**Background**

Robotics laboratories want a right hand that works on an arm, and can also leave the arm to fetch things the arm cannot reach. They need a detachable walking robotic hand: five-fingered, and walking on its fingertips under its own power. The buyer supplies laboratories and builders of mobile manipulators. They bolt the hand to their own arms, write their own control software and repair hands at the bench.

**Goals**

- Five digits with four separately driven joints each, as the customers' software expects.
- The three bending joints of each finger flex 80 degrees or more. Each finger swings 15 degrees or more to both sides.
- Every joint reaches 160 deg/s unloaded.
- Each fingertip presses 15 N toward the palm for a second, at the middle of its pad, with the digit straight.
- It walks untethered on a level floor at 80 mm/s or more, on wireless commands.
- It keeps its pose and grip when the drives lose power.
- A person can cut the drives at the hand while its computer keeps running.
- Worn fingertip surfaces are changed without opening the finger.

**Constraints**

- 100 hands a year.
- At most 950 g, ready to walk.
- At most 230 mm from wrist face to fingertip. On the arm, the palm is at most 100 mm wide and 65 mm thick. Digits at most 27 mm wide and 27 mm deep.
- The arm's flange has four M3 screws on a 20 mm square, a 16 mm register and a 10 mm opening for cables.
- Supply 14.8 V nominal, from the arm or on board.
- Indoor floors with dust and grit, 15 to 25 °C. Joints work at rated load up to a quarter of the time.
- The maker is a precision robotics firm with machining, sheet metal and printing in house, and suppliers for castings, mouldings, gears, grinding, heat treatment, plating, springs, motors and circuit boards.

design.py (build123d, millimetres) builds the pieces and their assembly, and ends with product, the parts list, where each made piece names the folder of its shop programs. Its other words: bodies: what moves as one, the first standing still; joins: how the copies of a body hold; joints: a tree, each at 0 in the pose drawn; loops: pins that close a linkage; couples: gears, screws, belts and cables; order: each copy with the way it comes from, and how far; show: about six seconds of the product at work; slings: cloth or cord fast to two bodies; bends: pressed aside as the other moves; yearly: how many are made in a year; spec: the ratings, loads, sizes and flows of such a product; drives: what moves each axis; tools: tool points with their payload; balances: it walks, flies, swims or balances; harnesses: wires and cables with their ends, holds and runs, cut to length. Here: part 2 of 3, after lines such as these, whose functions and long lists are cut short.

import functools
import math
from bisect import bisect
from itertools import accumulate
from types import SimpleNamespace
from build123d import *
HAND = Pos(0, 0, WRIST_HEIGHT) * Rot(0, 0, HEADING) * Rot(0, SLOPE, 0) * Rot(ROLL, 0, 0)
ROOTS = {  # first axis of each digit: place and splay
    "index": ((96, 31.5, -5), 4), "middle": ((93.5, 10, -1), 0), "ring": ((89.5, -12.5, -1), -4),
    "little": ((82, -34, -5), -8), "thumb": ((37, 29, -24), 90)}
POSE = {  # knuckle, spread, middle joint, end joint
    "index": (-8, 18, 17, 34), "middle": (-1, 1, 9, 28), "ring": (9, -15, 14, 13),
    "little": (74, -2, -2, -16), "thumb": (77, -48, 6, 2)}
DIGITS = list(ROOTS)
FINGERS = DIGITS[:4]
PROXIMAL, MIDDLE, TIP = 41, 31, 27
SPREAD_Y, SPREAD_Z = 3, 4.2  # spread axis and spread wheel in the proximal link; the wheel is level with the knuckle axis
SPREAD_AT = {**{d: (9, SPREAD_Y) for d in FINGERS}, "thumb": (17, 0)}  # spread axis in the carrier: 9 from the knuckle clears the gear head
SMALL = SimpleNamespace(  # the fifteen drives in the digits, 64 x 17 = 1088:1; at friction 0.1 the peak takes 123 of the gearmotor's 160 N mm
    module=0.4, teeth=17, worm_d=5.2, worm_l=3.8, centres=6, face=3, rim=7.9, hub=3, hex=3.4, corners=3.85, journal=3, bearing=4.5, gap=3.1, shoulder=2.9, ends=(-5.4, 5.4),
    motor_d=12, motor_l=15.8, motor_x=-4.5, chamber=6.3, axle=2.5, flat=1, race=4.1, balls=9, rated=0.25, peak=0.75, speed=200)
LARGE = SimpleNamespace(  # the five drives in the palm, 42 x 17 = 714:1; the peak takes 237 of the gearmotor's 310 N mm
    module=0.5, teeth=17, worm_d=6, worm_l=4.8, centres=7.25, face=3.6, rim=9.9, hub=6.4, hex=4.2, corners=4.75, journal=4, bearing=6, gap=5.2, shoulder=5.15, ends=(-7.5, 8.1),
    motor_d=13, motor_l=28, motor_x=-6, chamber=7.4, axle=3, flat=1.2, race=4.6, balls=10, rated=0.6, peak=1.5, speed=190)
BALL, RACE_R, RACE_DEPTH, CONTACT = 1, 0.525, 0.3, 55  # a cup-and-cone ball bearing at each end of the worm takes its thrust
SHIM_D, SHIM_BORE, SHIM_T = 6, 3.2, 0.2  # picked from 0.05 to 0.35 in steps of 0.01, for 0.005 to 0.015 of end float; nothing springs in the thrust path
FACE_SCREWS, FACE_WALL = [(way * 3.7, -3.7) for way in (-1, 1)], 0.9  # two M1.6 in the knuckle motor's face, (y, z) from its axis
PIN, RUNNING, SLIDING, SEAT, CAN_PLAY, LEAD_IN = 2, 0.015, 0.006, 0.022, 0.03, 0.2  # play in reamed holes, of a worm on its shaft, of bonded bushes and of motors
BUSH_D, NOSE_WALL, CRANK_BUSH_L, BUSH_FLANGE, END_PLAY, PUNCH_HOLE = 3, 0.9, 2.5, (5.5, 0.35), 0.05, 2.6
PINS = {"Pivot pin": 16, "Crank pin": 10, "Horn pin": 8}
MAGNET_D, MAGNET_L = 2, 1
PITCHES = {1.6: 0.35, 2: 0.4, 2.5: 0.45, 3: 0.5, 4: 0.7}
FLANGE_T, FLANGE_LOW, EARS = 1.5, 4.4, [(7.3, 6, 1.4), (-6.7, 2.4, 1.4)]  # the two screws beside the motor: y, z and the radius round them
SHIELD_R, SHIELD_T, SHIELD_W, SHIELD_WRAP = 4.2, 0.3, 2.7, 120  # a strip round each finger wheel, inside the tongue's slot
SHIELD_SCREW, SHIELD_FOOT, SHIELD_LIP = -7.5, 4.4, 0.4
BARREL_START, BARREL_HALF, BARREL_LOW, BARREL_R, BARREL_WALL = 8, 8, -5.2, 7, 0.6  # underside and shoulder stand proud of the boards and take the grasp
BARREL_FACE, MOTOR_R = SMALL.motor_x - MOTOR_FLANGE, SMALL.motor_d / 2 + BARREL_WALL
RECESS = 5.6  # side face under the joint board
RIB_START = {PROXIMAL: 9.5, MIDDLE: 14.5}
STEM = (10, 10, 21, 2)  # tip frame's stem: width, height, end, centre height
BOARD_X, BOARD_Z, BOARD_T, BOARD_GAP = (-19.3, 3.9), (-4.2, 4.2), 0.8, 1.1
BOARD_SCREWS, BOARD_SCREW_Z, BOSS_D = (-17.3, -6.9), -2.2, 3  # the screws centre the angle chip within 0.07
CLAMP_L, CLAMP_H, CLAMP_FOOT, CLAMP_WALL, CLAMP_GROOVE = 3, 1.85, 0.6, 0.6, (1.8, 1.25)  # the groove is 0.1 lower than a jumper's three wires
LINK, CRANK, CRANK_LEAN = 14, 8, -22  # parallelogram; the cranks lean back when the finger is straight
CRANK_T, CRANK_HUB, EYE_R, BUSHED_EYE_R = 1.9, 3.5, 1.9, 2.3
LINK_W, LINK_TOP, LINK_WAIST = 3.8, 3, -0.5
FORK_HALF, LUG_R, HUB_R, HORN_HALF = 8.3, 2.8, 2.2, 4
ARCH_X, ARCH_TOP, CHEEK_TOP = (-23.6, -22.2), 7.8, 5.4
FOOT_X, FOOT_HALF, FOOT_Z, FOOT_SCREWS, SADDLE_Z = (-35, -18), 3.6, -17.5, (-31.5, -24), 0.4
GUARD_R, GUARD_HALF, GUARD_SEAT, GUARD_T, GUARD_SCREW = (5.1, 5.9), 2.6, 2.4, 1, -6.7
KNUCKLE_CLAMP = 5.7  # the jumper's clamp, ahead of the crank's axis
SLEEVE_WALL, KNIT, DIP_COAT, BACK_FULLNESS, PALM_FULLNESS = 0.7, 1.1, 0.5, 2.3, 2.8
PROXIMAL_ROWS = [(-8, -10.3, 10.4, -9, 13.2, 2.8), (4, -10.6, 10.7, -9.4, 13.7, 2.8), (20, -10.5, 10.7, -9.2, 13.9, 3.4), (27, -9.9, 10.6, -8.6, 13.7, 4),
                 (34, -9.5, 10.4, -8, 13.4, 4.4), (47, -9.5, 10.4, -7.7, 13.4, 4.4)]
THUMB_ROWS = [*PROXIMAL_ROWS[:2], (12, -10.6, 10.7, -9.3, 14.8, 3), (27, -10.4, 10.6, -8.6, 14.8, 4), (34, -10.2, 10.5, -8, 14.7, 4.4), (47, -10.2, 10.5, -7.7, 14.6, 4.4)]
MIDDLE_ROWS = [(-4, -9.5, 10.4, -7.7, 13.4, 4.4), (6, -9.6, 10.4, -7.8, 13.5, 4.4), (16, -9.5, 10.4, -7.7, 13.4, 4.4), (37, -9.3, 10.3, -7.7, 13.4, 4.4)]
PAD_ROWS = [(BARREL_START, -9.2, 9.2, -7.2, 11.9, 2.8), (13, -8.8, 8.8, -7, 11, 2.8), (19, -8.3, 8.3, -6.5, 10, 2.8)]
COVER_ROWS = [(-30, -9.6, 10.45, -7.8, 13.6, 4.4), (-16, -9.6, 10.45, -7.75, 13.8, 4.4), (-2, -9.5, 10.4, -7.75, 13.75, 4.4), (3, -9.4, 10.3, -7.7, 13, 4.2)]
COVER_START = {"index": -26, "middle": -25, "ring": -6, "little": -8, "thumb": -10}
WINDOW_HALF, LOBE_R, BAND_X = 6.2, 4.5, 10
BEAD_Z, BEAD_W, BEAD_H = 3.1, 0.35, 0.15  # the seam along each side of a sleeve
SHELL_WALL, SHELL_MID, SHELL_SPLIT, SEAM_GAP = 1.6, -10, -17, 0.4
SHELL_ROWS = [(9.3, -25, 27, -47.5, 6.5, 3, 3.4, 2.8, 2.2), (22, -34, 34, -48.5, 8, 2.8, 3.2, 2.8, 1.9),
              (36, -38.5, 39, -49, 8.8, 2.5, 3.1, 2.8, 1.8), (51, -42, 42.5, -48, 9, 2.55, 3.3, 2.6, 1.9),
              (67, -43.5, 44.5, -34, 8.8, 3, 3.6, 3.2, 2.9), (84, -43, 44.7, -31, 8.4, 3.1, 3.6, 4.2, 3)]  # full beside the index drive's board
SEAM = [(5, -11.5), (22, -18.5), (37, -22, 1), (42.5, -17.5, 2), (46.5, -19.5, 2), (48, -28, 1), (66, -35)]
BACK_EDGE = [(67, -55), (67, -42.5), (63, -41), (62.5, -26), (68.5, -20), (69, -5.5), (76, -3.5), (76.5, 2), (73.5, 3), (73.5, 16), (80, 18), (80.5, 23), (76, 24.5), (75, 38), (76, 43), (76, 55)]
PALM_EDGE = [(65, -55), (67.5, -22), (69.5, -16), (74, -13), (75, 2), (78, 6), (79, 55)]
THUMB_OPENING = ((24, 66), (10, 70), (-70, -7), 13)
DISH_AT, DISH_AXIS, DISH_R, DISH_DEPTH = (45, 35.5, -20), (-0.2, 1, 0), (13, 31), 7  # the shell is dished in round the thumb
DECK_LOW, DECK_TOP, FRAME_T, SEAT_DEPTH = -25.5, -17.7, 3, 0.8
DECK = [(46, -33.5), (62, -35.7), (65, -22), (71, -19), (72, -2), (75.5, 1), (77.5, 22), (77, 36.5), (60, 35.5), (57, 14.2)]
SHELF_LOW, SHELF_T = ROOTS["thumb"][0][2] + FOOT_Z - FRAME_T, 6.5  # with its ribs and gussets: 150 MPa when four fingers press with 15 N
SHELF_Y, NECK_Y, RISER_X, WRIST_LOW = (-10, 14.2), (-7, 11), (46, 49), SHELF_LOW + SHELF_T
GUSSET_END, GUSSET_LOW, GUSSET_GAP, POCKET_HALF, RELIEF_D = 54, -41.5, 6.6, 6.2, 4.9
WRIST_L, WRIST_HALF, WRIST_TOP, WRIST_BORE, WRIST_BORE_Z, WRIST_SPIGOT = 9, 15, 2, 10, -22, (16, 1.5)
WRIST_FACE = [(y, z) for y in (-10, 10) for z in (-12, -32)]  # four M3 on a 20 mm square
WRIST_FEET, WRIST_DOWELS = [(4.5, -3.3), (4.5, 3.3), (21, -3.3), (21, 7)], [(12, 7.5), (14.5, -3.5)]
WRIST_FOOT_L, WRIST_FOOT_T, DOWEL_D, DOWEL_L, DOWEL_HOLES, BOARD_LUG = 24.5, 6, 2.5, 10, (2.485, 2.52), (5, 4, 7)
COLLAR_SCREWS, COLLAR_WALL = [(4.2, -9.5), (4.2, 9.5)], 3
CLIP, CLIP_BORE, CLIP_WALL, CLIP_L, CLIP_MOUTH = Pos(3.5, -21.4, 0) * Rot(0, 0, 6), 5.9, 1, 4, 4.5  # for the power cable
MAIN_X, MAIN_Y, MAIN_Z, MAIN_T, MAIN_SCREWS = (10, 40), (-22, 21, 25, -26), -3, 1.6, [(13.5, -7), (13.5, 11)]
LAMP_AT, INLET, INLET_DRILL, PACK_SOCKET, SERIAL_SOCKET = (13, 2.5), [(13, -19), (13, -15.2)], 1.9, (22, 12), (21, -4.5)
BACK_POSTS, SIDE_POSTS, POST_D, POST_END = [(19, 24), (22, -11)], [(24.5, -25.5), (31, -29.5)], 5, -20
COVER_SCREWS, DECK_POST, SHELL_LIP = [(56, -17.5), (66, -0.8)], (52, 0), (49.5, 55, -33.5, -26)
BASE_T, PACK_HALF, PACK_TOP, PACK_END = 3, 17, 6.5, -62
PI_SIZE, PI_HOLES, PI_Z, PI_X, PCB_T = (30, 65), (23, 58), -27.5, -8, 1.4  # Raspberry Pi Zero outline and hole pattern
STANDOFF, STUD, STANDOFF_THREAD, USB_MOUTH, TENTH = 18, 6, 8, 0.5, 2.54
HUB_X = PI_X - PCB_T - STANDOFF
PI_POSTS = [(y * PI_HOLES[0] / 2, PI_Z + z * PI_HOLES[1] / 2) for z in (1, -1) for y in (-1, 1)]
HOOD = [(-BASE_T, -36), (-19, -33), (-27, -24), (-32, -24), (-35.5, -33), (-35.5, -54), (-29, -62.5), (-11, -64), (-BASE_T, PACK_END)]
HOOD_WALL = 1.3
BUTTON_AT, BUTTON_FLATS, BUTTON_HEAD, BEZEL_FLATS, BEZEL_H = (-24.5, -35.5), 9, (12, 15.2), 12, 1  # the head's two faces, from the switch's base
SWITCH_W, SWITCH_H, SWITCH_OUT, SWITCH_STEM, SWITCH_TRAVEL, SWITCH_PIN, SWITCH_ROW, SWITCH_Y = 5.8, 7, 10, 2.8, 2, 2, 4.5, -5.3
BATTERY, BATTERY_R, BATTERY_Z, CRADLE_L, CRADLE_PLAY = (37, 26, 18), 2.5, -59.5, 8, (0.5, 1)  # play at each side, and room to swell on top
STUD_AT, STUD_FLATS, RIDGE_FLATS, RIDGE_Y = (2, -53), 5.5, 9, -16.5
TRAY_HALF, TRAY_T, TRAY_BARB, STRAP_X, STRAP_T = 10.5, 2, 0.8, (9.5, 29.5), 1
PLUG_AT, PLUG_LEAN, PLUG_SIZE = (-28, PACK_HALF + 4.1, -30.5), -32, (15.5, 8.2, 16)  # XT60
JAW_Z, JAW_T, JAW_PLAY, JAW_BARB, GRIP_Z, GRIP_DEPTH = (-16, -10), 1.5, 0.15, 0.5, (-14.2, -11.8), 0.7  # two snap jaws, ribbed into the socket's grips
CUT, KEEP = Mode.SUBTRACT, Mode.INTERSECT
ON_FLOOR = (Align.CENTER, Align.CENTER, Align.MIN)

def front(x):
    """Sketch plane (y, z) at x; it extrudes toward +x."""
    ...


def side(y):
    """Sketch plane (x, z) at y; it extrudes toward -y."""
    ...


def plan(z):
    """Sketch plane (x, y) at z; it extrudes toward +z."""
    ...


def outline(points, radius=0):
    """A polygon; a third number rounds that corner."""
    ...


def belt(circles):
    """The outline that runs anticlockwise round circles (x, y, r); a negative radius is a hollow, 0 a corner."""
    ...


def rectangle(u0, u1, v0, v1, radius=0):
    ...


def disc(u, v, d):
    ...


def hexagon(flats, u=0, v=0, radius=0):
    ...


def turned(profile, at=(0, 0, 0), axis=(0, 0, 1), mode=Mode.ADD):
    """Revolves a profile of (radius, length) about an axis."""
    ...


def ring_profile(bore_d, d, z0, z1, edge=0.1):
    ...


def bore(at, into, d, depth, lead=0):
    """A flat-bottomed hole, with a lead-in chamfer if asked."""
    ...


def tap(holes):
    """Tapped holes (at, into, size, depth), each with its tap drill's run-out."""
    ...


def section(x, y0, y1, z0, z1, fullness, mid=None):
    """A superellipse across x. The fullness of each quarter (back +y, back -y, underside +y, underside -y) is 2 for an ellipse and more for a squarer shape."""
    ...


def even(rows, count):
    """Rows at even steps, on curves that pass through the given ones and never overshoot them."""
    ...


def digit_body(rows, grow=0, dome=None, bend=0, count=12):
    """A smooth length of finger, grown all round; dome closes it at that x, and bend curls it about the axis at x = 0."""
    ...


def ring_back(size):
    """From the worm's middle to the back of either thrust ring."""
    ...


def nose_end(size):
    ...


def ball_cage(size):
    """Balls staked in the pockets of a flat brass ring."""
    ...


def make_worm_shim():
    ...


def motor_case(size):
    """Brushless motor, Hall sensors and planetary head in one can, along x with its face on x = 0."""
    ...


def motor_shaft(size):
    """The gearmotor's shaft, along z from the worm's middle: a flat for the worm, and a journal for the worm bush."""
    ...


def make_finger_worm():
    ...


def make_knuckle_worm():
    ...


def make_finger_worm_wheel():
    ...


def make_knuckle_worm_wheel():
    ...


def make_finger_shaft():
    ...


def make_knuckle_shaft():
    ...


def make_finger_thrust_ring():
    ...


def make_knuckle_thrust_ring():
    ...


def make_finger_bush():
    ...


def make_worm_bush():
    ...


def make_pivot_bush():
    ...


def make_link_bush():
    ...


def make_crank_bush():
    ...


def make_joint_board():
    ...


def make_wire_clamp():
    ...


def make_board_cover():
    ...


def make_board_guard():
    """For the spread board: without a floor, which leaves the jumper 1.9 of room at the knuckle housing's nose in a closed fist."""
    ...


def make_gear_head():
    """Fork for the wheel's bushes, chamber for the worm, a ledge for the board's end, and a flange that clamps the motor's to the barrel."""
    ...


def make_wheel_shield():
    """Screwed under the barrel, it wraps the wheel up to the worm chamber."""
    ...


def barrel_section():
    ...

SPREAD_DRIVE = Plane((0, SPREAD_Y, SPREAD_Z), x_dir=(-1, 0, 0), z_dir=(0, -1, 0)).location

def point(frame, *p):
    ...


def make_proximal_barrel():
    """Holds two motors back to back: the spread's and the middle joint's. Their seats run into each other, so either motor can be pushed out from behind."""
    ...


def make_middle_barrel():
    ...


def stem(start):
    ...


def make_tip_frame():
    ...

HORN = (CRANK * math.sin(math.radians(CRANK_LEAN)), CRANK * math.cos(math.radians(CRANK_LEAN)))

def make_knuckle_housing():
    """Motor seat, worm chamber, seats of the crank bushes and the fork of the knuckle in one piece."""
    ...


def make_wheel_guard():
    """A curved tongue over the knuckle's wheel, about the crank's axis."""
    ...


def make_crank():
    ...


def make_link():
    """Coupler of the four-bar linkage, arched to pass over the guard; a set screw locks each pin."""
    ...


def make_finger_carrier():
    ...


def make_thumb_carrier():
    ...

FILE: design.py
# ================================================================ sleeves, pads and covers
def sleeve_tooling(rows):
    """A sleeve's trimmed outer body, and the room that its mandrel leaves: close on the barrel's back, free over board and wires."""
    length = MIDDLE if rows is MIDDLE_ROWS else PROXIMAL
    end = length + BARREL_FACE
    with BuildPart() as skin:
        add(digit_body(rows))
        add(digit_body(rows, BEAD_H) & Solid.extrude(plan(BEAD_Z) * rectangle(rows[0][0] + 1, rows[-1][0] - 1, -15, 15), (0, 0, BEAD_W)))
        with BuildSketch(side(15)):  # mitred underneath for 90 degrees of flexion, with a lobe over the joint
            add(outline([(length - 3.8, 16), (length + 0.6, 3), (length, 0), (length - 12, -12), (length + 10, -12), (length + 10, 16)]))
            add(disc(length, 0, 2 * LOBE_R), mode=CUT)
            if length == PROXIMAL:
                add(outline([(-6.6, 16), (-6, 11, 4), (-1.5, 7.5, 4), (-1.4, 0.5, 3), (5.2, -4, 3), (6, -12), (-12, -12), (-12, 16)]))
            else:
                add(outline([(-2.9, 16), (1, 3), (0.4, 0), (12.4, -12), (-12, -12), (-12, 16)]))
                Circle(LOBE_R + 0.3)
        extrude(amount=30, mode=CUT)
        if rows is not THUMB_ROWS:  # the thumb's first link is closed on its back
            extrude(plan(9) * rectangle(RIB_START[length] - 2.4, length + 12, -WINDOW_HALF, WINDOW_HALF, 3.5), 8, mode=CUT)
    with BuildPart() as room:
        add(digit_body([(rows[0][0] - 2, *rows[0][1:]), *rows[1:-1], (rows[-1][0] + 2, *rows[-1][1:])], -SLEEVE_WALL))
        with BuildSketch(front(end - 9)):  # bonding lands on the barrel's two shoulders
            add(rectangle(-12, 12, FLANGE_LOW + 0.2, 9))
            add(barrel_section(), mode=CUT)
        extrude(amount=8, mode=CUT)
    return skin.part, room.part


def sleeve(rows):
    skin, room = sleeve_tooling(rows)
    with BuildPart() as part:
        add(skin)
        add(room, mode=CUT)
    return part.part


def make_proximal_sleeve():
    return sleeve(PROXIMAL_ROWS)


def make_thumb_sleeve():
    return sleeve(THUMB_ROWS)


def make_middle_sleeve():
    return sleeve(MIDDLE_ROWS)


def pad_body():
    return digit_body(PAD_ROWS, dome=TIP, count=20)


def make_tip_pad():
    with BuildPart() as part:
        add(pad_body())
        extrude(stem(BARREL_START - 1), STEM[0], mode=CUT)
    return part.part


def make_tip_cover(digit):
    """A coated knit finger stall, trimmed to length, as it lies over the bent end joint."""
    start, bend = COVER_START[digit], POSE[digit][3]
    with BuildPart() as part:
        add(digit_body(COVER_ROWS + PAD_ROWS, KNIT, TIP, bend, 34))
        add(digit_body([(-31, *COVER_ROWS[0][1:])] + COVER_ROWS[1:] + PAD_ROWS, 0, TIP, bend, 34), mode=CUT)
        extrude(side(15) * outline([(-40, -15), (start + 2.5, -15), (start - 1, 5, 20), (start, 20), (-40, 20)]), 30, mode=CUT)  # frayed edge
        if start > -9:  # short covers are nicked over the joint
            extrude(plan(8) * outline([(start - 2, -6.5), (start + 8, 0, 2.5), (start - 2, 6.5)]), 12, mode=CUT)
        elif start < -20:  # long ones reach past the dipped coat, which ends in a U on the back
            bare = Solid.extrude(plan(5) * belt([(-5, -2, 3.5), (-34, 6, 0), (-34, -10, 0)]), (0, 0, 15))
            add(bare - digit_body(COVER_ROWS + PAD_ROWS, KNIT - DIP_COAT, TIP, bend, 34), mode=CUT)
    return part.part


def make_band():
    rows = [row for row in even(PAD_ROWS, 23) if abs(row[0] - BAND_X) < 0.6]
    with BuildPart() as part:
        add(digit_body(rows, KNIT + 0.5, count=2))
        add(digit_body(PAD_ROWS, KNIT - 0.1), mode=CUT)
    return part.part


# ================================================================ palm
def root(digit):
    at, splay = ROOTS[digit]
    return Pos(at) * Rot(0, 0, splay)


FRAME_TAPS = [((x, y, DECK_LOW), (0, 0, 1), 2.5, 5) for x, y in COVER_SCREWS]
WRIST_TAPS = [*(((0, y, z), (1, 0, 0), 3, 6) for y, z in WRIST_FACE), *(((x, y, WRIST_LOW), (0, 0, 1), 3, 7) for x, y in WRIST_FEET),
              *(((x, y, WRIST_TOP), (0, 0, -1), 4, 8.2) for x, y in COLLAR_SCREWS), *(((x, y, MAIN_Z), (0, 0, -1), 2, 5) for x, y in MAIN_SCREWS)]


def make_palm_frame():
    """A deck with a channel for each finger's drive, and below it, on a gusseted riser, a shelf for the wrist with a pocket for the thumb's drive."""
    (y0, y1), (n0, n1), (x0, x1), gap = SHELF_Y, NECK_Y, RISER_X, GUSSET_GAP / 2
    shelf = [(0, n0), (WRIST_FOOT_L, n0, 8), (WRIST_FOOT_L + 5, y0), (x1, y0), (x1, y1), (WRIST_FOOT_L + 5, y1), (WRIST_FOOT_L, n1, 8), (0, n1)]
    gussets = [(x0, y0), (GUSSET_END, y0), (GUSSET_END, -gap), (x1, -gap, gap - 0.05), (x1, gap, gap - 0.05), (GUSSET_END, gap), (GUSSET_END, y1), (x0, y1)]
    with BuildPart() as part:
        extrude(plan(SHELF_LOW) * outline(shelf), SHELF_T)
        extrude(plan(GUSSET_LOW) * outline(gussets), DECK_LOW - GUSSET_LOW)
        extrude(plan(DECK_LOW) * outline([*((x, y, 3.3) for x, y in DECK), (x0, y1)]), DECK_TOP - DECK_LOW)
        for digit in FINGERS:
            extrude(root(digit) * (plan(FOOT_Z) * rectangle(-55, -10, -FOOT_HALF - 0.05, FOOT_HALF + 0.05)), 6, mode=CUT)
            extrude(root(digit) * (plan(FOOT_Z + SEAT_DEPTH) * rectangle(-55, -10, -FORK_HALF - 0.2, FORK_HALF + 0.2)), 6, mode=CUT)
        start, end, r = FOOT_X[0] - 0.2, FOOT_X[1] + 0.2, RELIEF_D / 2  # the pocket's corners are run out sideways for the square foot
        extrude(root("thumb") * (plan(FOOT_Z + SEAT_DEPTH) * rectangle(start, end, -POCKET_HALF, POCKET_HALF, r)), 6, mode=CUT)
        extrude(root("thumb") * (plan(FOOT_Z) * rectangle(start, end, -FOOT_HALF - 0.05, FOOT_HALF + 0.05)), 6, mode=CUT)
        extrude([root("thumb") * (plan(FOOT_Z) * belt([(x, way * (POCKET_HALF - r), r) for way in (1, -1)])) for x in (start + r, end - r)], 6, mode=CUT)
        for digit in DIGITS:
            for x in FOOT_SCREWS:
                bore(point(root(digit), x, 0, FOOT_Z), (0, 0, -1), 2.7, FRAME_T)
                bore(point(root(digit), x, 0, FOOT_Z - FRAME_T), (0, 0, -1), 5.2, 5)
        extrude([plan(SHELF_LOW) * disc(x, y, d) for places, d in ((WRIST_FEET, 3.2), (WRIST_DOWELS, DOWEL_HOLES[1])) for x, y in places], SHELF_T, mode=CUT)
        bore((*DECK_POST, DECK_TOP), (0, 0, -1), 2.7, FRAME_T)
        bore((*DECK_POST, DECK_LOW), (0, 0, 1), 5.2, DECK_TOP - FRAME_T - DECK_LOW)
        tap(FRAME_TAPS)
    return part.part


def make_wrist_block():
    """The wrist face: four M3, a register and the cable opening. A long foot is dowelled and screwed to the frame, and two lugs carry the main board."""
    wide, high, long = BOARD_LUG
    with BuildPart() as part:
        extrude(front(0) * rectangle(-WRIST_HALF, WRIST_HALF, WRIST_LOW, WRIST_TOP, 2), WRIST_L)
        extrude(front(0) * rectangle(*NECK_Y, WRIST_LOW, WRIST_LOW + WRIST_FOOT_T), WRIST_FOOT_L)
        extrude([front(WRIST_L) * rectangle(y - wide / 2, y + wide / 2, MAIN_Z - high, MAIN_Z) for _, y in MAIN_SCREWS], long)
        bore((0, 0, WRIST_BORE_Z), (1, 0, 0), *WRIST_SPIGOT, 0.3)
        bore((WRIST_L, 0, WRIST_BORE_Z), (-1, 0, 0), WRIST_BORE, WRIST_L, 0.5)
        extrude([plan(WRIST_LOW) * disc(x, y, DOWEL_HOLES[0]) for x, y in WRIST_DOWELS], WRIST_FOOT_T, mode=CUT)
        tap(WRIST_TAPS)
    return part.part


@functools.cache
def palm_body(wall=0):
    rows = [(x, y0 + wall, y1 - wall, z0 + wall * (1.5 if 45 < x < 75 else 1), z1 - wall, *fullness) for x, y0, y1, z0, z1, *fullness in SHELL_ROWS]
    rows[0], rows[-1] = (rows[0][0] - wall / 5, *rows[0][1:]), (rows[-1][0] + wall / 5, *rows[-1][1:])
    dish = Solid.make_cone(*DISH_R, DISH_DEPTH, Plane(DISH_AT, x_dir=(0, 0, -1), z_dir=DISH_AXIS).offset(-1.1 * wall))
    return Solid.make_loft([section(*row[:5], row[5:], SHELL_MID) for row in even(rows, 16)]) - dish


def beyond(edge, back=0):
    """All that lies ahead of an edge across the palm."""
    return outline([*((x - back, y) for x, y in edge), (100, edge[-1][1]), (100, edge[0][1])], 0.8)


def shell_openings():
    """The thumb's opening, and the notch where the power cable enters."""
    (x0, x1), (y0, y1), (z0, z1), r = THUMB_OPENING
    opening = Solid.make_box(x1 - x0, y1 - y0, z1 - z0, Plane((x0, y0, z0)))
    add(opening.fillet(r, opening.edges()), mode=CUT)
    extrude(side(-17) * outline([(0, 3.2), (11, 3.2), (11.5, 1), (18, -2, 2), (20, -17, 2), (14, -26), (0, -26)]), 30, mode=CUT)


def knuckle_notch(grow):
    """Round a knuckle's arch; it grows toward the back of the hand, which bevels its edge."""
    half = [(-10, 6.4 + grow / 2), (ARCH_X[1], 6.4 + grow / 2), (ARCH_X[0] - 0.9 - grow, 5.6, 2)]
    return outline([*((x, -y, *r) for x, y, *r in half), *half[::-1]])


def upper_shell(way, posts):
    """The back of the hand on one side of the stepped seam, with its posts (x, y, lower end)."""
    my_side = Solid.extrude(plan(SHELL_SPLIT) * outline([*((x, y + way * SEAM_GAP / 2, *r) for x, y, *r in SEAM), (100, SEAM[-1][1]), (100, way * 60), (5, way * 60)]), (0, 0, 40))
    with BuildPart() as part:
        add(palm_body())
        add(palm_body(SHELL_WALL), mode=CUT)
        add(my_side, mode=KEEP)
        if way < 0:  # a lip that the back shell holds down
            lip = (Solid.extrude(plan(-5) * rectangle(*SHELL_LIP), (0, 0, 20)) & palm_body(SHELL_WALL / 2)) - palm_body(2 * SHELL_WALL)
            add(lip - (Solid.make_box(20, 20, 20, Plane((SHELL_LIP[0] - 1, SHELL_LIP[2] - 1, -5))) - my_side - palm_body(SHELL_WALL + 0.3)))
        extrude(plan(SHELL_SPLIT - 1) * beyond(BACK_EDGE), 40, mode=CUT)
        for digit in FINGERS:
            loft([root(digit) * (plan(z) * knuckle_notch(grow)) for z, grow in ((2, 0), (ARCH_TOP + 0.7, 0), (ARCH_TOP + 5.7, 3))], ruled=True, mode=CUT)
        extrude(plan(0) * outline([(8, -7), (16.5, -2.5, 1.5), (16.5, 5, 1.5), (8, 8.5)]), 12, mode=CUT)  # shows the status lamp
        shell_openings()
        for foot in posts:
            add(Solid.make_cylinder(POST_D / 2, 50, Plane(foot)) & palm_body(SHELL_WALL / 2))
            bore(foot, (0, 0, 1), 1.75, 9, 0.3)
    return part.part


def make_back_shell():
    return upper_shell(1, [*((x, y, POST_END) for x, y in BACK_POSTS), (*DECK_POST, DECK_TOP)])


def make_side_shell():
    return upper_shell(-1, [(x, y, POST_END) for x, y in SIDE_POSTS])


def make_palm_cover():
    front_wall = Solid.extrude(plan(DECK_LOW - 0.5) * beyond(PALM_EDGE, SHELL_WALL), (0, 0, -30))
    with BuildPart() as part:
        add(palm_body())
        add(palm_body(SHELL_WALL) - front_wall, mode=CUT)
        extrude(plan(SHELL_SPLIT) * rectangle(0, 100, -60, 60), 40, mode=CUT)
        extrude(plan(-60) * beyond(PALM_EDGE), 50, mode=CUT)
        shell_openings()
        for places, top, d in ((BACK_POSTS + SIDE_POSTS, POST_END, 2.5), (COVER_SCREWS, DECK_LOW, 2.9)):
            for x, y in places:
                add(Solid.make_cylinder(3.8, 30, Plane((x, y, top - 30))) & palm_body(SHELL_WALL / 2))
            for x, y in places:
                bore((x, y, top), (0, 0, -1), d, 2)
                bore((x, y, top - 2), (0, 0, -1), 5.2, 30)
        bore((*DECK_POST, DECK_LOW), (0, 0, -1), 5.2, 30)  # for the driver, to the back shell's front screw
    return part.part


def make_wrist_collar():
    """Wraps the wrist block; its tab holds the status lamp's light pipe, and its clip grips the power cable ahead of the solder."""
    half, top, low = WRIST_HALF + COLLAR_WALL, WRIST_TOP + COLLAR_WALL, SHELF_LOW
    with BuildPart() as part:
        extrude(front(0.2) * outline([(-half + 1, low), (half - 1, low), (half, top - 4, 2), (half - 4, top, 2), (4 - half, top, 2), (-half, top - 4, 2)]), WRIST_L - 0.2)
        extrude(front(0) * rectangle(-WRIST_HALF - 0.2, WRIST_HALF + 0.2, low - 5, WRIST_TOP, 1.5), WRIST_L, mode=CUT)
        extrude(plan(WRIST_TOP) * rectangle(WRIST_L - 2, 18, -6, 9, 1.5), 1.6)
        for x, y in COLLAR_SCREWS:
            bore((x, y, top), (0, 0, -1), 4.4, COLLAR_WALL)
        bore((*LAMP_AT, top), (0, 0, -1), 2.05, COLLAR_WALL)
        extrude(plan(WRIST_TOP + 1.1) * Pos(LAMP_AT) * rectangle(-2, 2, -1.4, 1.4), 1, mode=CUT)  # the lamp's window
        extrude(CLIP * (front(-CLIP_L / 2) * (disc(0, 0, CLIP_BORE + 2 * CLIP_WALL) - disc(0, 0, CLIP_BORE) - rectangle(-CLIP_MOUTH / 2, CLIP_MOUTH / 2, -CLIP_BORE, 0))), CLIP_L)
    return part.part


MAIN_BOARD = [(MAIN_X[0], MAIN_Y[0], 1), (28, MAIN_Y[0], 1.5), (28, MAIN_Y[3], 1), (MAIN_X[1], MAIN_Y[3], 1), (MAIN_X[1], MAIN_Y[2], 1),
              (27, MAIN_Y[2], 1), (23, MAIN_Y[1], 2), (MAIN_X[0], MAIN_Y[1], 1)]
MAIN_HOLES = [*((x, y, 2.2) for x, y in MAIN_SCREWS), (*BACK_POSTS[1], POST_D + 0.8)]


def make_main_board():
    with BuildPart() as part:
        extrude(outline(MAIN_BOARD), MAIN_T)
        extrude([disc(*hole) for hole in MAIN_HOLES] + [disc(*place, INLET_DRILL) for place in INLET], MAIN_T, mode=CUT)
    return part.part


# ================================================================ pack
def octagon(half, z0, z1, cut):
    return outline([(-half + cut, z0), (half - cut, z0), (half, z0 + cut), (half, z1 - cut), (half - cut, z1), (-half + cut, z1), (-half, z1 - cut), (-half, z0 + cut)])


def make_pack_base():
    """Plate on the wrist face, with posts for the computer and a faceted cradle for the battery, whose tray hooks over the battery's far end."""
    (length, wide, high), (beside, above) = BATTERY, CRADLE_PLAY
    floor, roof = BATTERY_Z - high / 2, BATTERY_Z + high / 2 + above
    with BuildPart() as part:
        extrude(front(-BASE_T) * octagon(PACK_HALF, PACK_END, PACK_TOP, 2.5), BASE_T)
        extrude(front(-5) * octagon(PACK_HALF, PACK_TOP - 9, PACK_TOP, 2.5), 2)
        extrude([front(PI_X) * disc(y, z, 6.5) for y, z in PI_POSTS], -PI_X - BASE_T)
        extrude(front(0) * disc(0, WRIST_BORE_Z, WRIST_SPIGOT[0] - 0.3), WRIST_SPIGOT[1] - 0.3)
        extrude(front(0) * disc(0, WRIST_BORE_Z, WRIST_BORE - 0.3), WRIST_L + 0.8)  # lines the wrist's cable opening
        extrude(front(-BASE_T) * octagon(wide / 2 + 2.5, floor - TRAY_T, roof + 1.4, 3), BASE_T + CRADLE_L)
        extrude(front(CRADLE_L) * rectangle(-TRAY_HALF, TRAY_HALF, floor - TRAY_T, floor, 0.8), length + 2 - CRADLE_L)
        extrude(side(6) * outline([(length - 0.5, floor), (length + 2, floor), (length + 0.4, floor + TRAY_BARB), (length - 0.5, floor + TRAY_BARB)]), 12)
        # a faceted ridge on the cradle's side, and a bevelled hexagon on it
        extrude(plan(floor + 1) * hexagon(RIDGE_FLATS, STUD_AT[0], RIDGE_Y + RIDGE_FLATS / 2), roof - floor + 0.4)
        loft([side(RIDGE_Y - rise) * hexagon(flats, *STUD_AT) for rise, flats in ((-1.5, STUD_FLATS), (0.6, STUD_FLATS), (1, STUD_FLATS - 0.8))], ruled=True)
        extrude(front(0) * rectangle(-wide / 2 - beside, wide / 2 + beside, floor, roof, BATTERY_R), CRADLE_L, mode=CUT)
        extrude(front(0) * rectangle(0, PACK_HALF, BATTERY_Z - 3.5, BATTERY_Z + 3.5), CRADLE_L, mode=CUT)  # for the battery's leads
        bore((*BACK_POSTS[1], floor), (0, 0, -1), 7, TRAY_T)  # for the driver, to a shell screw
        extrude([plan(PACK_TOP - 2.2) * rectangle(-3.8, -1.6, y - 2.6, y + 2.6) for y, _ in PI_POSTS[:2]], 3, mode=CUT)
        bore((-BASE_T, 0, WRIST_BORE_Z), (1, 0, 0), WRIST_BORE - 2.3, BASE_T + WRIST_L + 1, 2)
        for y, z in WRIST_FACE:
            bore((-BASE_T, y, z), (1, 0, 0), 3.4, BASE_T)
        for y, z in PI_POSTS:
            bore((PI_X, y, z), (1, 0, 0), 3.5, 6.5)  # as the knurled inserts leave them, once melted in
    return part.part


PLUG_PLACE = Pos(PLUG_AT) * Rot(0, PLUG_LEAN, 0)


def plug_outline(less=0):
    a, b, key = PLUG_SIZE[0] / 2 - less, PLUG_SIZE[1] / 2 - less, 2.4 - 0.6 * min(less, 0)
    return outline([(-a, -b), (a - key, -b), (a, -b + key), (a, b - key), (a - key, b), (-a, b)], 0.4)


def socket_jaws():
    """The socket clicks in from the side; the ribs, not the barbs, take the pull on the plug."""
    a, b, (z0, z1) = PLUG_SIZE[0] / 2, PLUG_SIZE[1] / 2, JAW_Z
    with BuildPart() as part:
        for way, top in ((1, b - 0.6), (-1, b + 1.4)):
            jaw = [(a - JAW_BARB, -b - 1), (a + JAW_PLAY + JAW_T, -b - 1), (a + JAW_PLAY + JAW_T, top), (a + JAW_PLAY, top), (a - JAW_BARB, top - 1)]
            extrude(plan(z0) * outline([(way * x, y) for x, y in jaw]), z1 - z0)
        extrude(plan(z0) * (plug_outline(-JAW_PLAY) & rectangle(-10, 10, -b, 10)), z1 - z0, mode=CUT)
        extrude([plan(GRIP_Z[0] + JAW_PLAY) * rectangle(way * (a - GRIP_DEPTH + JAW_PLAY), way * (a + 1), -b, 1) for way in (1, -1)], GRIP_Z[1] - GRIP_Z[0] - 2 * JAW_PLAY)
    return part.part


def make_power_button():
    """Hexagon cap on the stem of the latching switch that cuts the drives."""
    start, (back, face) = SWITCH_H + SWITCH_TRAVEL + 0.1, BUTTON_HEAD
    with BuildPart() as part:
        extrude(plan(back) * hexagon(BUTTON_FLATS), face - back)
        chamfer(part.edges().group_by(Axis.Z)[-1], 0.4)
        extrude(plan(start) * rectangle(-2.5, 2.5, -2.5, 2.5, 0.8), back - start)
        extrude(plan(start) * rectangle(*(way * (SWITCH_STEM / 2 + 0.05) for way in (-1, 1, -1, 1))), SWITCH_OUT - start, mode=CUT)
    return part.part


def make_pack_hood():
    """Faceted housing over the far end of the stack, with a window and the power button's bezel on the little finger's side, and jaws for the socket on the other."""
    w, top, inside = HOOD_WALL, HOOD[4][0], PACK_HALF - HOOD_WALL
    room = [(0, -20), (-30.8, -20), (-30.8, -24), (top + w, -33.2), (top + w, -53.5), (-28.3, -61.2), (-11.1, -62.7), (0, -59.9)]

    def facets(half, x):
        return plan(-80) * outline([(1, -half), (1, half), (x + 5, half), (x, half - 4), (x, 4 - half), (x + 5, -half)])

    with BuildPart() as hollow:
        extrude(side(inside) * outline(room), 2 * inside)
        extrude(facets(inside, top + w), 70, mode=KEEP)
    with BuildPart() as part:
        extrude(side(PACK_HALF) * outline(HOOD), 2 * PACK_HALF)
        extrude(facets(PACK_HALF, top), 70, mode=KEEP)
        extrude(side(-inside) * hexagon(BEZEL_FLATS, *BUTTON_AT), w + BEZEL_H)
        add(PLUG_PLACE * socket_jaws())
        add(hollow.part, mode=CUT)
        extrude(side(-inside + 1) * hexagon(BUTTON_FLATS + 0.6, *BUTTON_AT), w + BEZEL_H + 1, mode=CUT)
        extrude(side(-inside + 1) * outline([(-10, -38), (-16.5, -37.5), (-22, -46), (-19, -55), (-12, -53)]), 3, mode=CUT)
        for y, z in PI_POSTS[2:]:  # held by the stack's two far screws
            add(Solid.make_cylinder(3.5, 10, Plane((HUB_X - PCB_T, y, z), z_dir=(-1, 0, 0))) & hollow.part)
            bore((top, y, z), (1, 0, 0), 5.1, HUB_X - PCB_T - w - top)
            bore((top, y, z), (1, 0, 0), 2.8, 10)
    return part.part


# ================================================================ bought parts
def pi_outline():
    """A board of the computer's size on z = 0, its long side along y, the dorsal end toward +y."""
    extrude(rectangle(-PI_SIZE[0] / 2, PI_SIZE[0] / 2, -PI_SIZE[1] / 2, PI_SIZE[1] / 2, 3), PCB_T)
    extrude([disc(y, z - PI_Z, 2.75) for y, z in PI_POSTS], PCB_T, mode=CUT)


def make_computer():
    with BuildPart() as part:
        pi_outline()
        for x, y, w, l, h in ((0, 4, 15, 15, 1.3), (0, -13, 12, 12, 1.6), (1, 25, 12, 11.5, 1.4), (-11.5, 20, 7.5, 11, 3.3), (-12.5, -9, 5.5, 7.5, 2.7), (-12.5, -21.5, 5.5, 7.5, 2.7)):
            with Locations((x, y, PCB_T)):  # processor, radio, card holder, video and USB sockets
                Box(w, l, h, align=ON_FLOOR)
    return part.part

def make_usb_board():
    mouth = PI_SIZE[1] / 2 + USB_MOUTH
    with BuildPart() as part:
        pi_outline()
        extrude(side(mouth) * rectangle(-6.6, 6.6, -6.6, 0, 0.6), 14)
        extrude(side(mouth) * rectangle(-6.05, 6.05, -5.9, -1.3), 11, mode=CUT)  # USB-A socket
        for x in (-15.5, 1.5):
            extrude(front(x) * rectangle(2, 15.2, -6.6, 0, 0.6), 14)
        for x in (-15.5, 6.5):
            extrude(front(x) * rectangle(2.55, 14.65, -5.9, -1.3), 9, mode=CUT)
        extrude(plan(PCB_T) * rectangle(-4, 4, 16, 26), 1.5)
        turned([(0, 0), (2.5, 0), (2.5, 5.4, 0.4), (0, 5.4)], (10.3, 20.5, 0), (0, 0, -1))  # its can capacitor
    return part.part


def make_receiver():
    with BuildPart() as part:
        extrude(plan(-11) * rectangle(-2.25, 2.25, -6, 6), 12)  # USB-A plug
        extrude(plan(1) * rectangle(-3.4, 3.4, -7.4, 7.4, 1.6), 6)
        fillet(part.edges().group_by(Axis.Z)[-1], 1.2)
    return part.part


def module(width, length, chip):
    with BuildPart() as part:
        extrude(rectangle(-width / 2, width / 2, -length / 2, length / 2, 1.5), 1.6)
        with Locations((0, 0, 1.6)):
            Box(*chip, align=ON_FLOOR)
    return part.part


def make_battery():
    with BuildPart() as part:
        Box(*BATTERY, align=(Align.MIN, Align.CENTER, Align.CENTER))
        fillet(part.edges(), BATTERY_R)
    return part.part


def make_battery_strap():
    """Hook-and-loop strap, drawn tight round battery and tray, and lapped underneath."""
    (_, wide, high), run = BATTERY, STRAP_X[1] - STRAP_X[0]
    y, z, low = wide / 2 - BATTERY_R, high / 2 - BATTERY_R, -high / 2 - TRAY_T
    half = [(TRAY_HALF - 0.8, low + 0.8, 0.8), (y, -z, BATTERY_R), (y, z, BATTERY_R)]
    corners = [*half, *((-u, v, r) for u, v, r in half[::-1])]
    with BuildPart() as part:
        extrude(front(STRAP_X[0]) * belt([(u, v, r + STRAP_T) for u, v, r in corners]), run)
        extrude(front(STRAP_X[0]) * rectangle(1 - TRAY_HALF, TRAY_HALF - 1, low - 2.4 * STRAP_T, low, 0.8), run)
        extrude(front(STRAP_X[0]) * belt(corners), run, mode=CUT)
    return part.part


def make_switch_body():
    with BuildPart() as part:
        Box(SWITCH_W, SWITCH_W, SWITCH_H, align=ON_FLOOR)
        with Locations((0, 0, SWITCH_H - SWITCH_TRAVEL - 1.75)):  # room for the stem, and for its foot under the lip
            Box(SWITCH_STEM + 0.2, SWITCH_STEM + 0.2, SWITCH_H, align=ON_FLOOR, mode=CUT)
            Box(SWITCH_STEM + 1.2, SWITCH_STEM + 1.2, SWITCH_TRAVEL + 1.05, align=ON_FLOOR, mode=CUT)
        with Locations((0, 0, -3.5)), GridLocations(SWITCH_PIN, SWITCH_ROW, 3, 2):
            Box(0.6, 0.3, 3.5, align=ON_FLOOR)
    return part.part


def make_switch_stem():
    with BuildPart() as part, Locations((0, 0, SWITCH_H - 1.75)):
        Box(SWITCH_STEM + 1, SWITCH_STEM + 1, 1, align=ON_FLOOR)
        Box(SWITCH_STEM, SWITCH_STEM, SWITCH_OUT - SWITCH_H + 1.75, align=ON_FLOOR)
    return part.part


def power_plug(socket):
    """Half of an XT60 pair, along z from the face where the two meet."""
    w, t, length = PLUG_SIZE
    with BuildPart() as part:
        extrude(plug_outline(), -length if socket else length)
        extrude(plug_outline(1 if socket else 1.02), 7.5, mode=Mode.ADD if socket else CUT)
        if socket:
            extrude([plan(GRIP_Z[0]) * rectangle(way * (w / 2 - GRIP_DEPTH), way * w, -t, t) for way in (1, -1)], GRIP_Z[1] - GRIP_Z[0], mode=CUT)
    return part.part


def shank(d, length):
    turned([(0, -length), (d * 0.38, -length), (d / 2, d * 0.12 - length), (d / 2, 0), (0, 0)])


def screw(d, length, head_d, head_h, key=None, round_edge=0.15):
    """A screw with a hexagon socket, or with a slot if it has no key size."""
    with BuildPart() as part:
        turned([(0, 0), (head_d / 2, 0), (head_d / 2, head_h, head_h * round_edge), (0, head_h)])
        shank(d, length)
        extrude(plan(head_h * 0.45) * (hexagon(key) if key else rectangle(-head_d, head_d, -0.2, 0.2)), head_h, mode=CUT)
    return part.part


def make_collar_screw():
    """ISO 14580 M4 x 10, with a T20 socket."""
    with BuildPart() as part:
        turned([(0, 0), (3.5, 0), (3.5, 3.1, 0.9), (0, 3.1)])
        shank(4, 10)
        with BuildSketch(plan(1.5)):
            Circle(1.97)
            with PolarLocations(2.15, 6):
                Circle(0.73, mode=CUT)
        extrude(amount=2, mode=CUT)
    return part.part


def tapping_screw(length):
    with BuildPart() as part:
        turned([(0, -length), (0.2, -length), (1.1, 1.76 - length), (1.1, 0), (2.1, 0), (2.1, 1.8, 0.9), (0, 1.8)])
        for u, v in ((1.1, 0.25), (0.25, 1.1)):
            extrude(plan(0.85) * rectangle(-u, u, -v, v), 1, mode=CUT)
    return part.part


def make_set_screw():
    with BuildPart() as part:
        shank(2, LINK_TOP - PIN / 2)
        extrude(plan(-0.7) * rectangle(-2, 2, -0.15, 0.15), 1, mode=CUT)
    return part.part


def pin(d, length):
    with BuildPart() as part:
        Cylinder(d / 2, length, align=ON_FLOOR)
        chamfer(part.edges().filter_by(GeomType.CIRCLE), d / 10)
    return part.part


def make_insert():
    with BuildPart() as part:
        turned(ring_profile(2.5, 3.5, -5.7, 0))
    return part.part


def make_standoff():
    with BuildPart() as part:
        extrude(hexagon(4.6), STANDOFF)
        shank(2.5, STUD)
        bore((0, 0, STANDOFF), (0, 0, -1), 2.5, STANDOFF_THREAD)
    return part.part


# ================================================================ places
def chain(digit):
    """The frames of one digit as it stands, and its four drives."""
    flex, spread, middle, end = POSE[digit]
    f = SimpleNamespace(name=digit, n=DIGITS.index(digit) + 1, knuckle=HAND * root(digit))
    f.carrier = f.knuckle * Rot(0, flex, 0)
    f.crank = f.knuckle * Pos(-LINK, 0, 0) * Rot(0, CRANK_LEAN + flex - 90, 0)
    f.link = f.crank * Pos(CRANK, 0, 0) * Rot(0, 90 - CRANK_LEAN - flex, 0)
    f.proximal = f.carrier * Pos(*SPREAD_AT[digit], -SPREAD_Z) * Rot(0, 0, spread) * Pos(0, -SPREAD_Y, 0)
    f.middle = f.proximal * Pos(PROXIMAL, 0, 0) * Rot(0, middle, 0)
    f.tip = f.middle * Pos(MIDDLE, 0, 0) * Rot(0, end, 0)
    f.drives = [drive(LARGE, f.knuckle * Pos(-LINK, 0, 0) * Rot(180, 0, 0), 90 - CRANK_LEAN - flex, f.n),
                drive(SMALL, f.proximal * SPREAD_DRIVE, spread, 3 * f.n - 2),
                drive(SMALL, f.proximal * Pos(PROXIMAL, 0, 0), middle, 3 * f.n - 1),
                drive(SMALL, f.middle * Pos(MIDDLE, 0, 0), end, 3 * f.n)]
    return f


ALONG_X, ALONG_Y, AGAINST_Y, UPSIDE_DOWN = Rot(0, 90, 0), Rot(-90, 0, 0), Rot(90, 0, 0), Rot(180, 0, 0)


def drive(size, frame, angle, n):
    """Places in a drive whose wheel stands at that angle. n counts the drives of one size, k all twenty."""
    large = size is LARGE
    d = SimpleNamespace(size=size, frame=frame, n=n, k=n + 15 * large, kind="Knuckle" if large else "Finger")
    d.upright = frame * UPSIDE_DOWN if large else frame  # its +y is the board's side
    face = (FORK_HALF if large else RECESS) + BOARD_GAP + BOARD_T
    d.motor = frame * Pos(size.motor_x, 0, size.centres)
    d.worm = frame * Pos(0, 0, size.centres) * Rot(-size.teeth * (angle + 90) - 180, 0, 0) * ALONG_X
    d.bush = frame * Pos(nose_end(size), 0, size.centres) * ALONG_X * UPSIDE_DOWN
    ends = [frame * Pos(0, 0, size.centres) * Rot(0, way * 90, 0) for way in (1, -1)]  # the motor's end of the worm, then the bush's
    d.rings = [end * Pos(0, 0, -ring_back(size)) for end in ends]
    d.cages = [end * Pos(0, 0, -(size.worm_l + BALL) / 2) for end in ends]
    d.shim = d.rings[0] * Pos(0, 0, -SHIM_T)
    d.wheel = frame * Rot(0, angle, 0) * (AGAINST_Y if large else ALONG_Y)
    d.screws = [d.motor * Pos(at) * ALONG_X for at in ([(FACE_WALL, y, z) for y, z in FACE_SCREWS] if large else [(FLANGE_T, y, z - size.centres) for y, z, _ in EARS])]
    d.board, d.face = d.upright * side(face).location, d.upright * Pos(0, face, 0)
    d.clamp = d.face * Pos(KNUCKLE_CLAMP if large else BOARD_SCREWS[0], 0, 0)
    return d


CHAINS = [chain(digit) for digit in DIGITS]
SMALL_DRIVES, LARGE_DRIVES = [d for f in CHAINS for d in f.drives[1:]], [f.drives[0] for f in CHAINS]
DRIVES = SMALL_DRIVES + LARGE_DRIVES
SPREAD_DRIVES, END_DRIVES = [f.drives[1] for f in CHAINS], [f.drives[3] for f in CHAINS]
PROXIMAL_DRIVES, FLEXION_DRIVES = [d for f in CHAINS for d in f.drives[1:3]], [d for f in CHAINS for d in f.drives[2:]]


def board_screw(d, x, under=0):
    return d.face * Pos(x, under, BOARD_SCREW_Z) * ALONG_Y


# The M1.6 screws, 3 and 4 long: the drive that each belongs to, what it holds, and its place.
SMALL_SCREWS = [*((d, "board", board_screw(d, BOARD_SCREWS[0])) for d in PROXIMAL_DRIVES),
                *((d, "board", board_screw(d, x)) for d in LARGE_DRIVES for x in BOARD_SCREWS),
                *((d, "guard", d.upright * Pos(GUARD_SCREW, 0, GUARD_SEAT + GUARD_T)) for d in LARGE_DRIVES),
                *((d, "clamp", board_screw(d, KNUCKLE_CLAMP, CLAMP_FOOT)) for d in LARGE_DRIVES),
                *((d, "shield", d.frame * Pos(SHIELD_SCREW, 0, -SHIELD_R - SHIELD_T) * UPSIDE_DOWN) for d in SMALL_DRIVES)]
CLAMP_SCREWS = [*((d, "cover", board_screw(d, BOARD_SCREWS[1], CLAMP_FOOT)) for d in SMALL_DRIVES),
                *((d, "clamp", board_screw(d, BOARD_SCREWS[0], CLAMP_FOOT)) for d in END_DRIVES),
                *((d, "motor", place) for d in LARGE_DRIVES for place in d.screws)]


def stack(x, y=0, z=PI_Z):
    """A board of the pack, its top facing away from the wrist."""
    return HAND * Plane((x, y, z), x_dir=(0, -1, 0), z_dir=(-1, 0, 0)).location


PLUG, SWITCH = HAND * PLUG_PLACE, HAND * side(SWITCH_Y).location * Pos(*BUTTON_AT)
SENSOR, CONVERTER = stack(HUB_X - PCB_T, 0, -36), stack(HUB_X, 0, -47.6) * Rot(0, 180, 0)

if __name__ == "__main__":
    head, proximal, middle, tip = make_gear_head(), make_proximal_barrel(), make_middle_barrel(), make_tip_frame()
    housing, guard, crank, link, finger_carrier = make_knuckle_housing(), make_wheel_guard(), make_crank(), make_link(), make_finger_carrier()
    finger_worm, finger_wheel, finger_shaft = make_finger_worm(), make_finger_worm_wheel(), make_finger_shaft()
    knuckle_worm, knuckle_wheel, knuckle_shaft = make_knuckle_worm(), make_knuckle_worm_wheel(), make_knuckle_shaft()
    finger_motor, finger_axle, knuckle_motor, knuckle_axle = motor_case(SMALL), motor_shaft(SMALL), motor_case(LARGE), motor_shaft(LARGE)
    finger_bush, crank_bush, link_bush, shim = make_finger_bush(), make_crank_bush(), make_link_bush(), make_worm_shim()
    shield, cover, board_guard, wire_clamp = make_wheel_shield(), make_board_cover(), make_board_guard(), make_wire_clamp()
    finger_ring, knuckle_ring, finger_cage, knuckle_cage = make_finger_thrust_ring(), make_knuckle_thrust_ring(), ball_cage(SMALL), ball_cage(LARGE)
    worm_bush, pivot_bush, board, magnet = make_worm_bush(), make_pivot_bush(), make_joint_board(), pin(MAGNET_D, MAGNET_L)
    proximal_sleeve, middle_sleeve, pad, band = make_proximal_sleeve(), make_middle_sleeve(), make_tip_pad(), make_band()
    pivot_pin, crank_pin, horn_pin, set_screw = *(pin(PIN, length) for length in PINS.values()), make_set_screw()
    head_screw, clamp_screw, small_screw, foot_screw = *(screw(1.6, length, 2.5, 0.9, None, 0.35) for length in (5, 4, 3)), screw(2.5, 6, 4.7, 1.4, 1.5, 0.8)
    m3_screw, m2_screw, wrist_screw = screw(3, 8, 5.7, 1.65, 2, 0.8), screw(2, 5, 3.8, 2, 1.5), make_collar_screw()
    block_screw, dowel = screw(3, 12, 5.7, 1.65, 2, 0.8), pin(DOWEL_D, DOWEL_L)
    shell_screw, stack_screw, insert, standoff = tapping_screw(9.5), screw(2.5, 8, 4.7, 1.4, 1.5, 0.8), make_insert(), make_standoff()
    assembly = Compound(children=[
        HAND * make_palm_frame(),  # Palm frame-1
        HAND * make_wrist_block(),  # Wrist block-1
        HAND * make_wrist_collar(),  # Wrist collar-1
        HAND * make_back_shell(),  # Back shell-1
        HAND * make_side_shell(),  # Side shell-1
        HAND * make_palm_cover(),  # Palm cover-1
        HAND * Pos(0, 0, MAIN_Z) * make_main_board(),  # Main board-1
        HAND * Pos(*LAMP_AT, 0) * pin(2, 4),  # Light pipe-1
        *[f.knuckle * housing for f in CHAINS],  # Knuckle housing
        *[d.upright * guard for d in LARGE_DRIVES],  # Wheel guard
        *[f.crank * side(y).location * crank for f in CHAINS for y in (-LARGE.hub / 2, LARGE.hub / 2 + CRANK_T)],  # Crank
        *[f.link * link for f in CHAINS],  # Link
        *[f.crank * Pos(CRANK, 0, 0) * turn * Pos(0, 0, LARGE.hub / 2) * link_bush for f in CHAINS for turn in (AGAINST_Y, ALONG_Y)],  # Link bush
        *[f.carrier * Pos(HORN[0], 0, HORN[1]) * turn * Pos(0, 0, HORN_HALF - CRANK_T) * link_bush for f in CHAINS for turn in (AGAINST_Y, ALONG_Y)],  # Link bush
        *[f.link * Pos(0, -5, 0) * ALONG_Y * crank_pin for f in CHAINS],  # Crank pin
        *[f.link * Pos(LINK, -4, 0) * ALONG_Y * horn_pin for f in CHAINS],  # Horn pin
        *[f.link * Pos(x, 0, LINK_TOP) * Rot(0, 0, 45) * set_screw for f in CHAINS for x in (0, LINK)],  # Set screw
        *[f.carrier * Pos(0, 0, LINK_TOP) * set_screw for f in CHAINS],  # Set screw
        *[f.carrier * finger_carrier for f in CHAINS[:4]],  # Finger carrier
        CHAINS[4].carrier * make_thumb_carrier(),  # Thumb carrier-1
        *[f.carrier * Pos(0, -8, 0) * ALONG_Y * pivot_pin for f in CHAINS],  # Pivot pin
        *[f.knuckle * turn * Pos(0, 0, LARGE.gap) * pivot_bush for f in CHAINS for turn in (AGAINST_Y, ALONG_Y)],  # Pivot bush
        *[d.motor * knuckle_motor for d in LARGE_DRIVES],  # Knuckle gearmotor
        *[d.worm * knuckle_axle for d in LARGE_DRIVES],  # Knuckle motor shaft
        *[d.worm * knuckle_worm for d in LARGE_DRIVES],  # Knuckle worm
        *[d.wheel * knuckle_wheel for d in LARGE_DRIVES],  # Knuckle worm wheel
        *[d.wheel * knuckle_shaft for d in LARGE_DRIVES],  # Knuckle shaft
        *[place * knuckle_ring for d in LARGE_DRIVES for place in d.rings],  # Knuckle thrust ring
        *[place * knuckle_cage for d in LARGE_DRIVES for place in d.cages],  # Knuckle ball cage
        *[d.upright * Pos(0, y, 0) * ALONG_Y * crank_bush for d in LARGE_DRIVES for y in (-LARGE.gap - CRANK_BUSH_L, LARGE.gap)],  # Crank bush
        *[f.proximal * proximal for f in CHAINS],  # Proximal barrel
        *[f.middle * middle for f in CHAINS],  # Middle barrel
        *[f.tip * tip for f in CHAINS],  # Tip frame
        *[d.frame * head for d in SMALL_DRIVES],  # Gear head
        *[place * head_screw for d in SMALL_DRIVES for place in d.screws],  # Head screw
        *[d.frame * shield for d in SMALL_DRIVES],  # Wheel shield
        *[d.motor * finger_motor for d in SMALL_DRIVES],  # Finger gearmotor
        *[d.worm * finger_axle for d in SMALL_DRIVES],  # Finger motor shaft
        *[d.worm * finger_worm for d in SMALL_DRIVES],  # Finger worm
        *[d.wheel * finger_wheel for d in SMALL_DRIVES],  # Finger worm wheel
        *[d.wheel * finger_shaft for d in SMALL_DRIVES],  # Finger shaft
        *[place * finger_ring for d in SMALL_DRIVES for place in d.rings],  # Finger thrust ring
        *[place * finger_cage for d in SMALL_DRIVES for place in d.cages],  # Finger ball cage
        *[d.frame * turn * Pos(0, 0, SMALL.shoulder + END_PLAY) * finger_bush for d in SMALL_DRIVES for turn in (AGAINST_Y, ALONG_Y)],  # Finger bush
        *[d.shim * shim for d in DRIVES],  # Worm shim
        *[d.bush * worm_bush for d in DRIVES],  # Worm bush
        *[d.wheel * Pos(0, 0, d.size.ends[1] - MAGNET_L) * magnet for d in DRIVES],  # Encoder magnet
        *[d.board * board for d in DRIVES],  # Joint board
        *[d.face * cover for d in FLEXION_DRIVES],  # Board cover
        *[d.face * board_guard for d in SPREAD_DRIVES],  # Board guard
        *[d.clamp * wire_clamp for d in END_DRIVES + LARGE_DRIVES],  # Wire clamp
        *[place * small_screw for _, _, place in SMALL_SCREWS],  # Small screw
        *[place * clamp_screw for _, _, place in CLAMP_SCREWS],  # Clamp screw
        *[f.proximal * proximal_sleeve for f in CHAINS[:4]],  # Proximal sleeve
        CHAINS[4].proximal * make_thumb_sleeve(),  # Thumb sleeve-1
        *[f.middle * middle_sleeve for f in CHAINS],  # Middle sleeve
        *[f.tip * pad for f in CHAINS],  # Tip pad
        CHAINS[0].drives[3].frame * make_tip_cover("index"),  # Index cover-1
        CHAINS[1].drives[3].frame * make_tip_cover("middle"),  # Middle cover-1
        CHAINS[2].drives[3].frame * make_tip_cover("ring"),  # Ring cover-1
        CHAINS[3].drives[3].frame * make_tip_cover("little"),  # Little cover-1
        CHAINS[4].drives[3].frame * make_tip_cover("thumb"),  # Thumb cover-1
        *[f.tip * band for f in CHAINS],  # Band
        *[f.knuckle * Pos(x, 0, FOOT_Z - FRAME_T) * UPSIDE_DOWN * foot_screw for f in CHAINS for x in FOOT_SCREWS],  # Button screw
        *[HAND * Pos(x, y, DECK_LOW - 2) * UPSIDE_DOWN * foot_screw for x, y in COVER_SCREWS],  # Button screw
        *[stack(HUB_X - PCB_T, y, z) * stack_screw for y, z in PI_POSTS[:2]],  # Stack screw
        *[stack(HUB_X - PCB_T - HOOD_WALL, y, z) * stack_screw for y, z in PI_POSTS[2:]],  # Stack screw
        *[HAND * Pos(x, y, SHELF_LOW) * UPSIDE_DOWN * block_screw for x, y in WRIST_FEET],  # Foot screw
        *[HAND * Pos(x, y, WRIST_LOW - DOWEL_L / 2) * dowel for x, y in WRIST_DOWELS],  # Wrist dowel
        *[stack(-BASE_T, y, z) * m3_screw for y, z in WRIST_FACE],  # Wrist screw
        *[HAND * Pos(x, y, WRIST_TOP + COLLAR_WALL) * wrist_screw for x, y in COLLAR_SCREWS],  # Collar screw
        *[HAND * Pos(x, y, MAIN_Z + MAIN_T) * m2_screw for x, y in MAIN_SCREWS],  # Main board screw
        *[HAND * Pos(x, y, POST_END - 2) * UPSIDE_DOWN * shell_screw for x, y in BACK_POSTS + SIDE_POSTS],  # Shell screw
        HAND * Pos(*DECK_POST, DECK_TOP - FRAME_T) * UPSIDE_DOWN * shell_screw,  # Shell screw-5
        HAND * make_pack_base(),  # Pack base-1
        HAND * make_pack_hood(),  # Pack hood-1
        *[stack(PI_X, y, z) * insert for y, z in PI_POSTS],  # Insert
        *[stack(PI_X - PCB_T, y, z) * standoff for y, z in PI_POSTS],  # Standoff
        stack(PI_X) * make_computer(),  # Computer-1
        stack(HUB_X) * make_usb_board(),  # USB board-1
        HAND * Pos(HUB_X + 3.6, 0, PI_Z + PI_SIZE[1] / 2 + USB_MOUTH) * make_receiver(),  # Receiver-1
        SENSOR * module(22.7, 25.4, (5.2, 3.8, 1.1)),  # Inertial sensor-1
        CONVERTER * module(17.8, 17.8, (7, 7, 3.5)),  # Converter-1
        HAND * Pos(0, 0, BATTERY_Z) * make_battery(),  # Battery-1
        HAND * Pos(0, 0, BATTERY_Z) * make_battery_strap(),  # Battery strap-1
        SWITCH * make_switch_body(),  # Power switch-1
        SWITCH * make_switch_stem(),  # Power switch stem-1
        SWITCH * make_power_button(),  # Power button-1
        PLUG * power_plug(True),  # Battery socket-1
        PLUG * power_plug(False),  # Power plug-1
    ])


# ================================================================ product
def tapped(holes):
    return [{"male": False, "d": d, "pitch": PITCHES[d], "from": list(at), "to": list(Vector(at) + Vector(into) * depth)} for at, into, d, depth in holes]


def made(material, finish, taps=()):
    return {"material": material, "finish": finish, **({"threads": tapped(taps)} if taps else {})}


def bought(name, material, finish, grams, *threads):
    listed = [{"male": male, "d": d, "pitch": PITCHES[d], "from": [0, 0, z0], "to": [0, 0, z1]} for male, d, z0, z1 in threads]
    return {"bought": name, "material": material, "finish": finish, "grams": grams, **({"threads": listed} if listed else {})}


HARD_ALLOY, BLACK_ANODISED, SHELL_BLACK, STAINLESS = "aluminium 7075-T6", "black anodised", "#2a2927 plastic", ("stainless steel 304", "stainless steel")
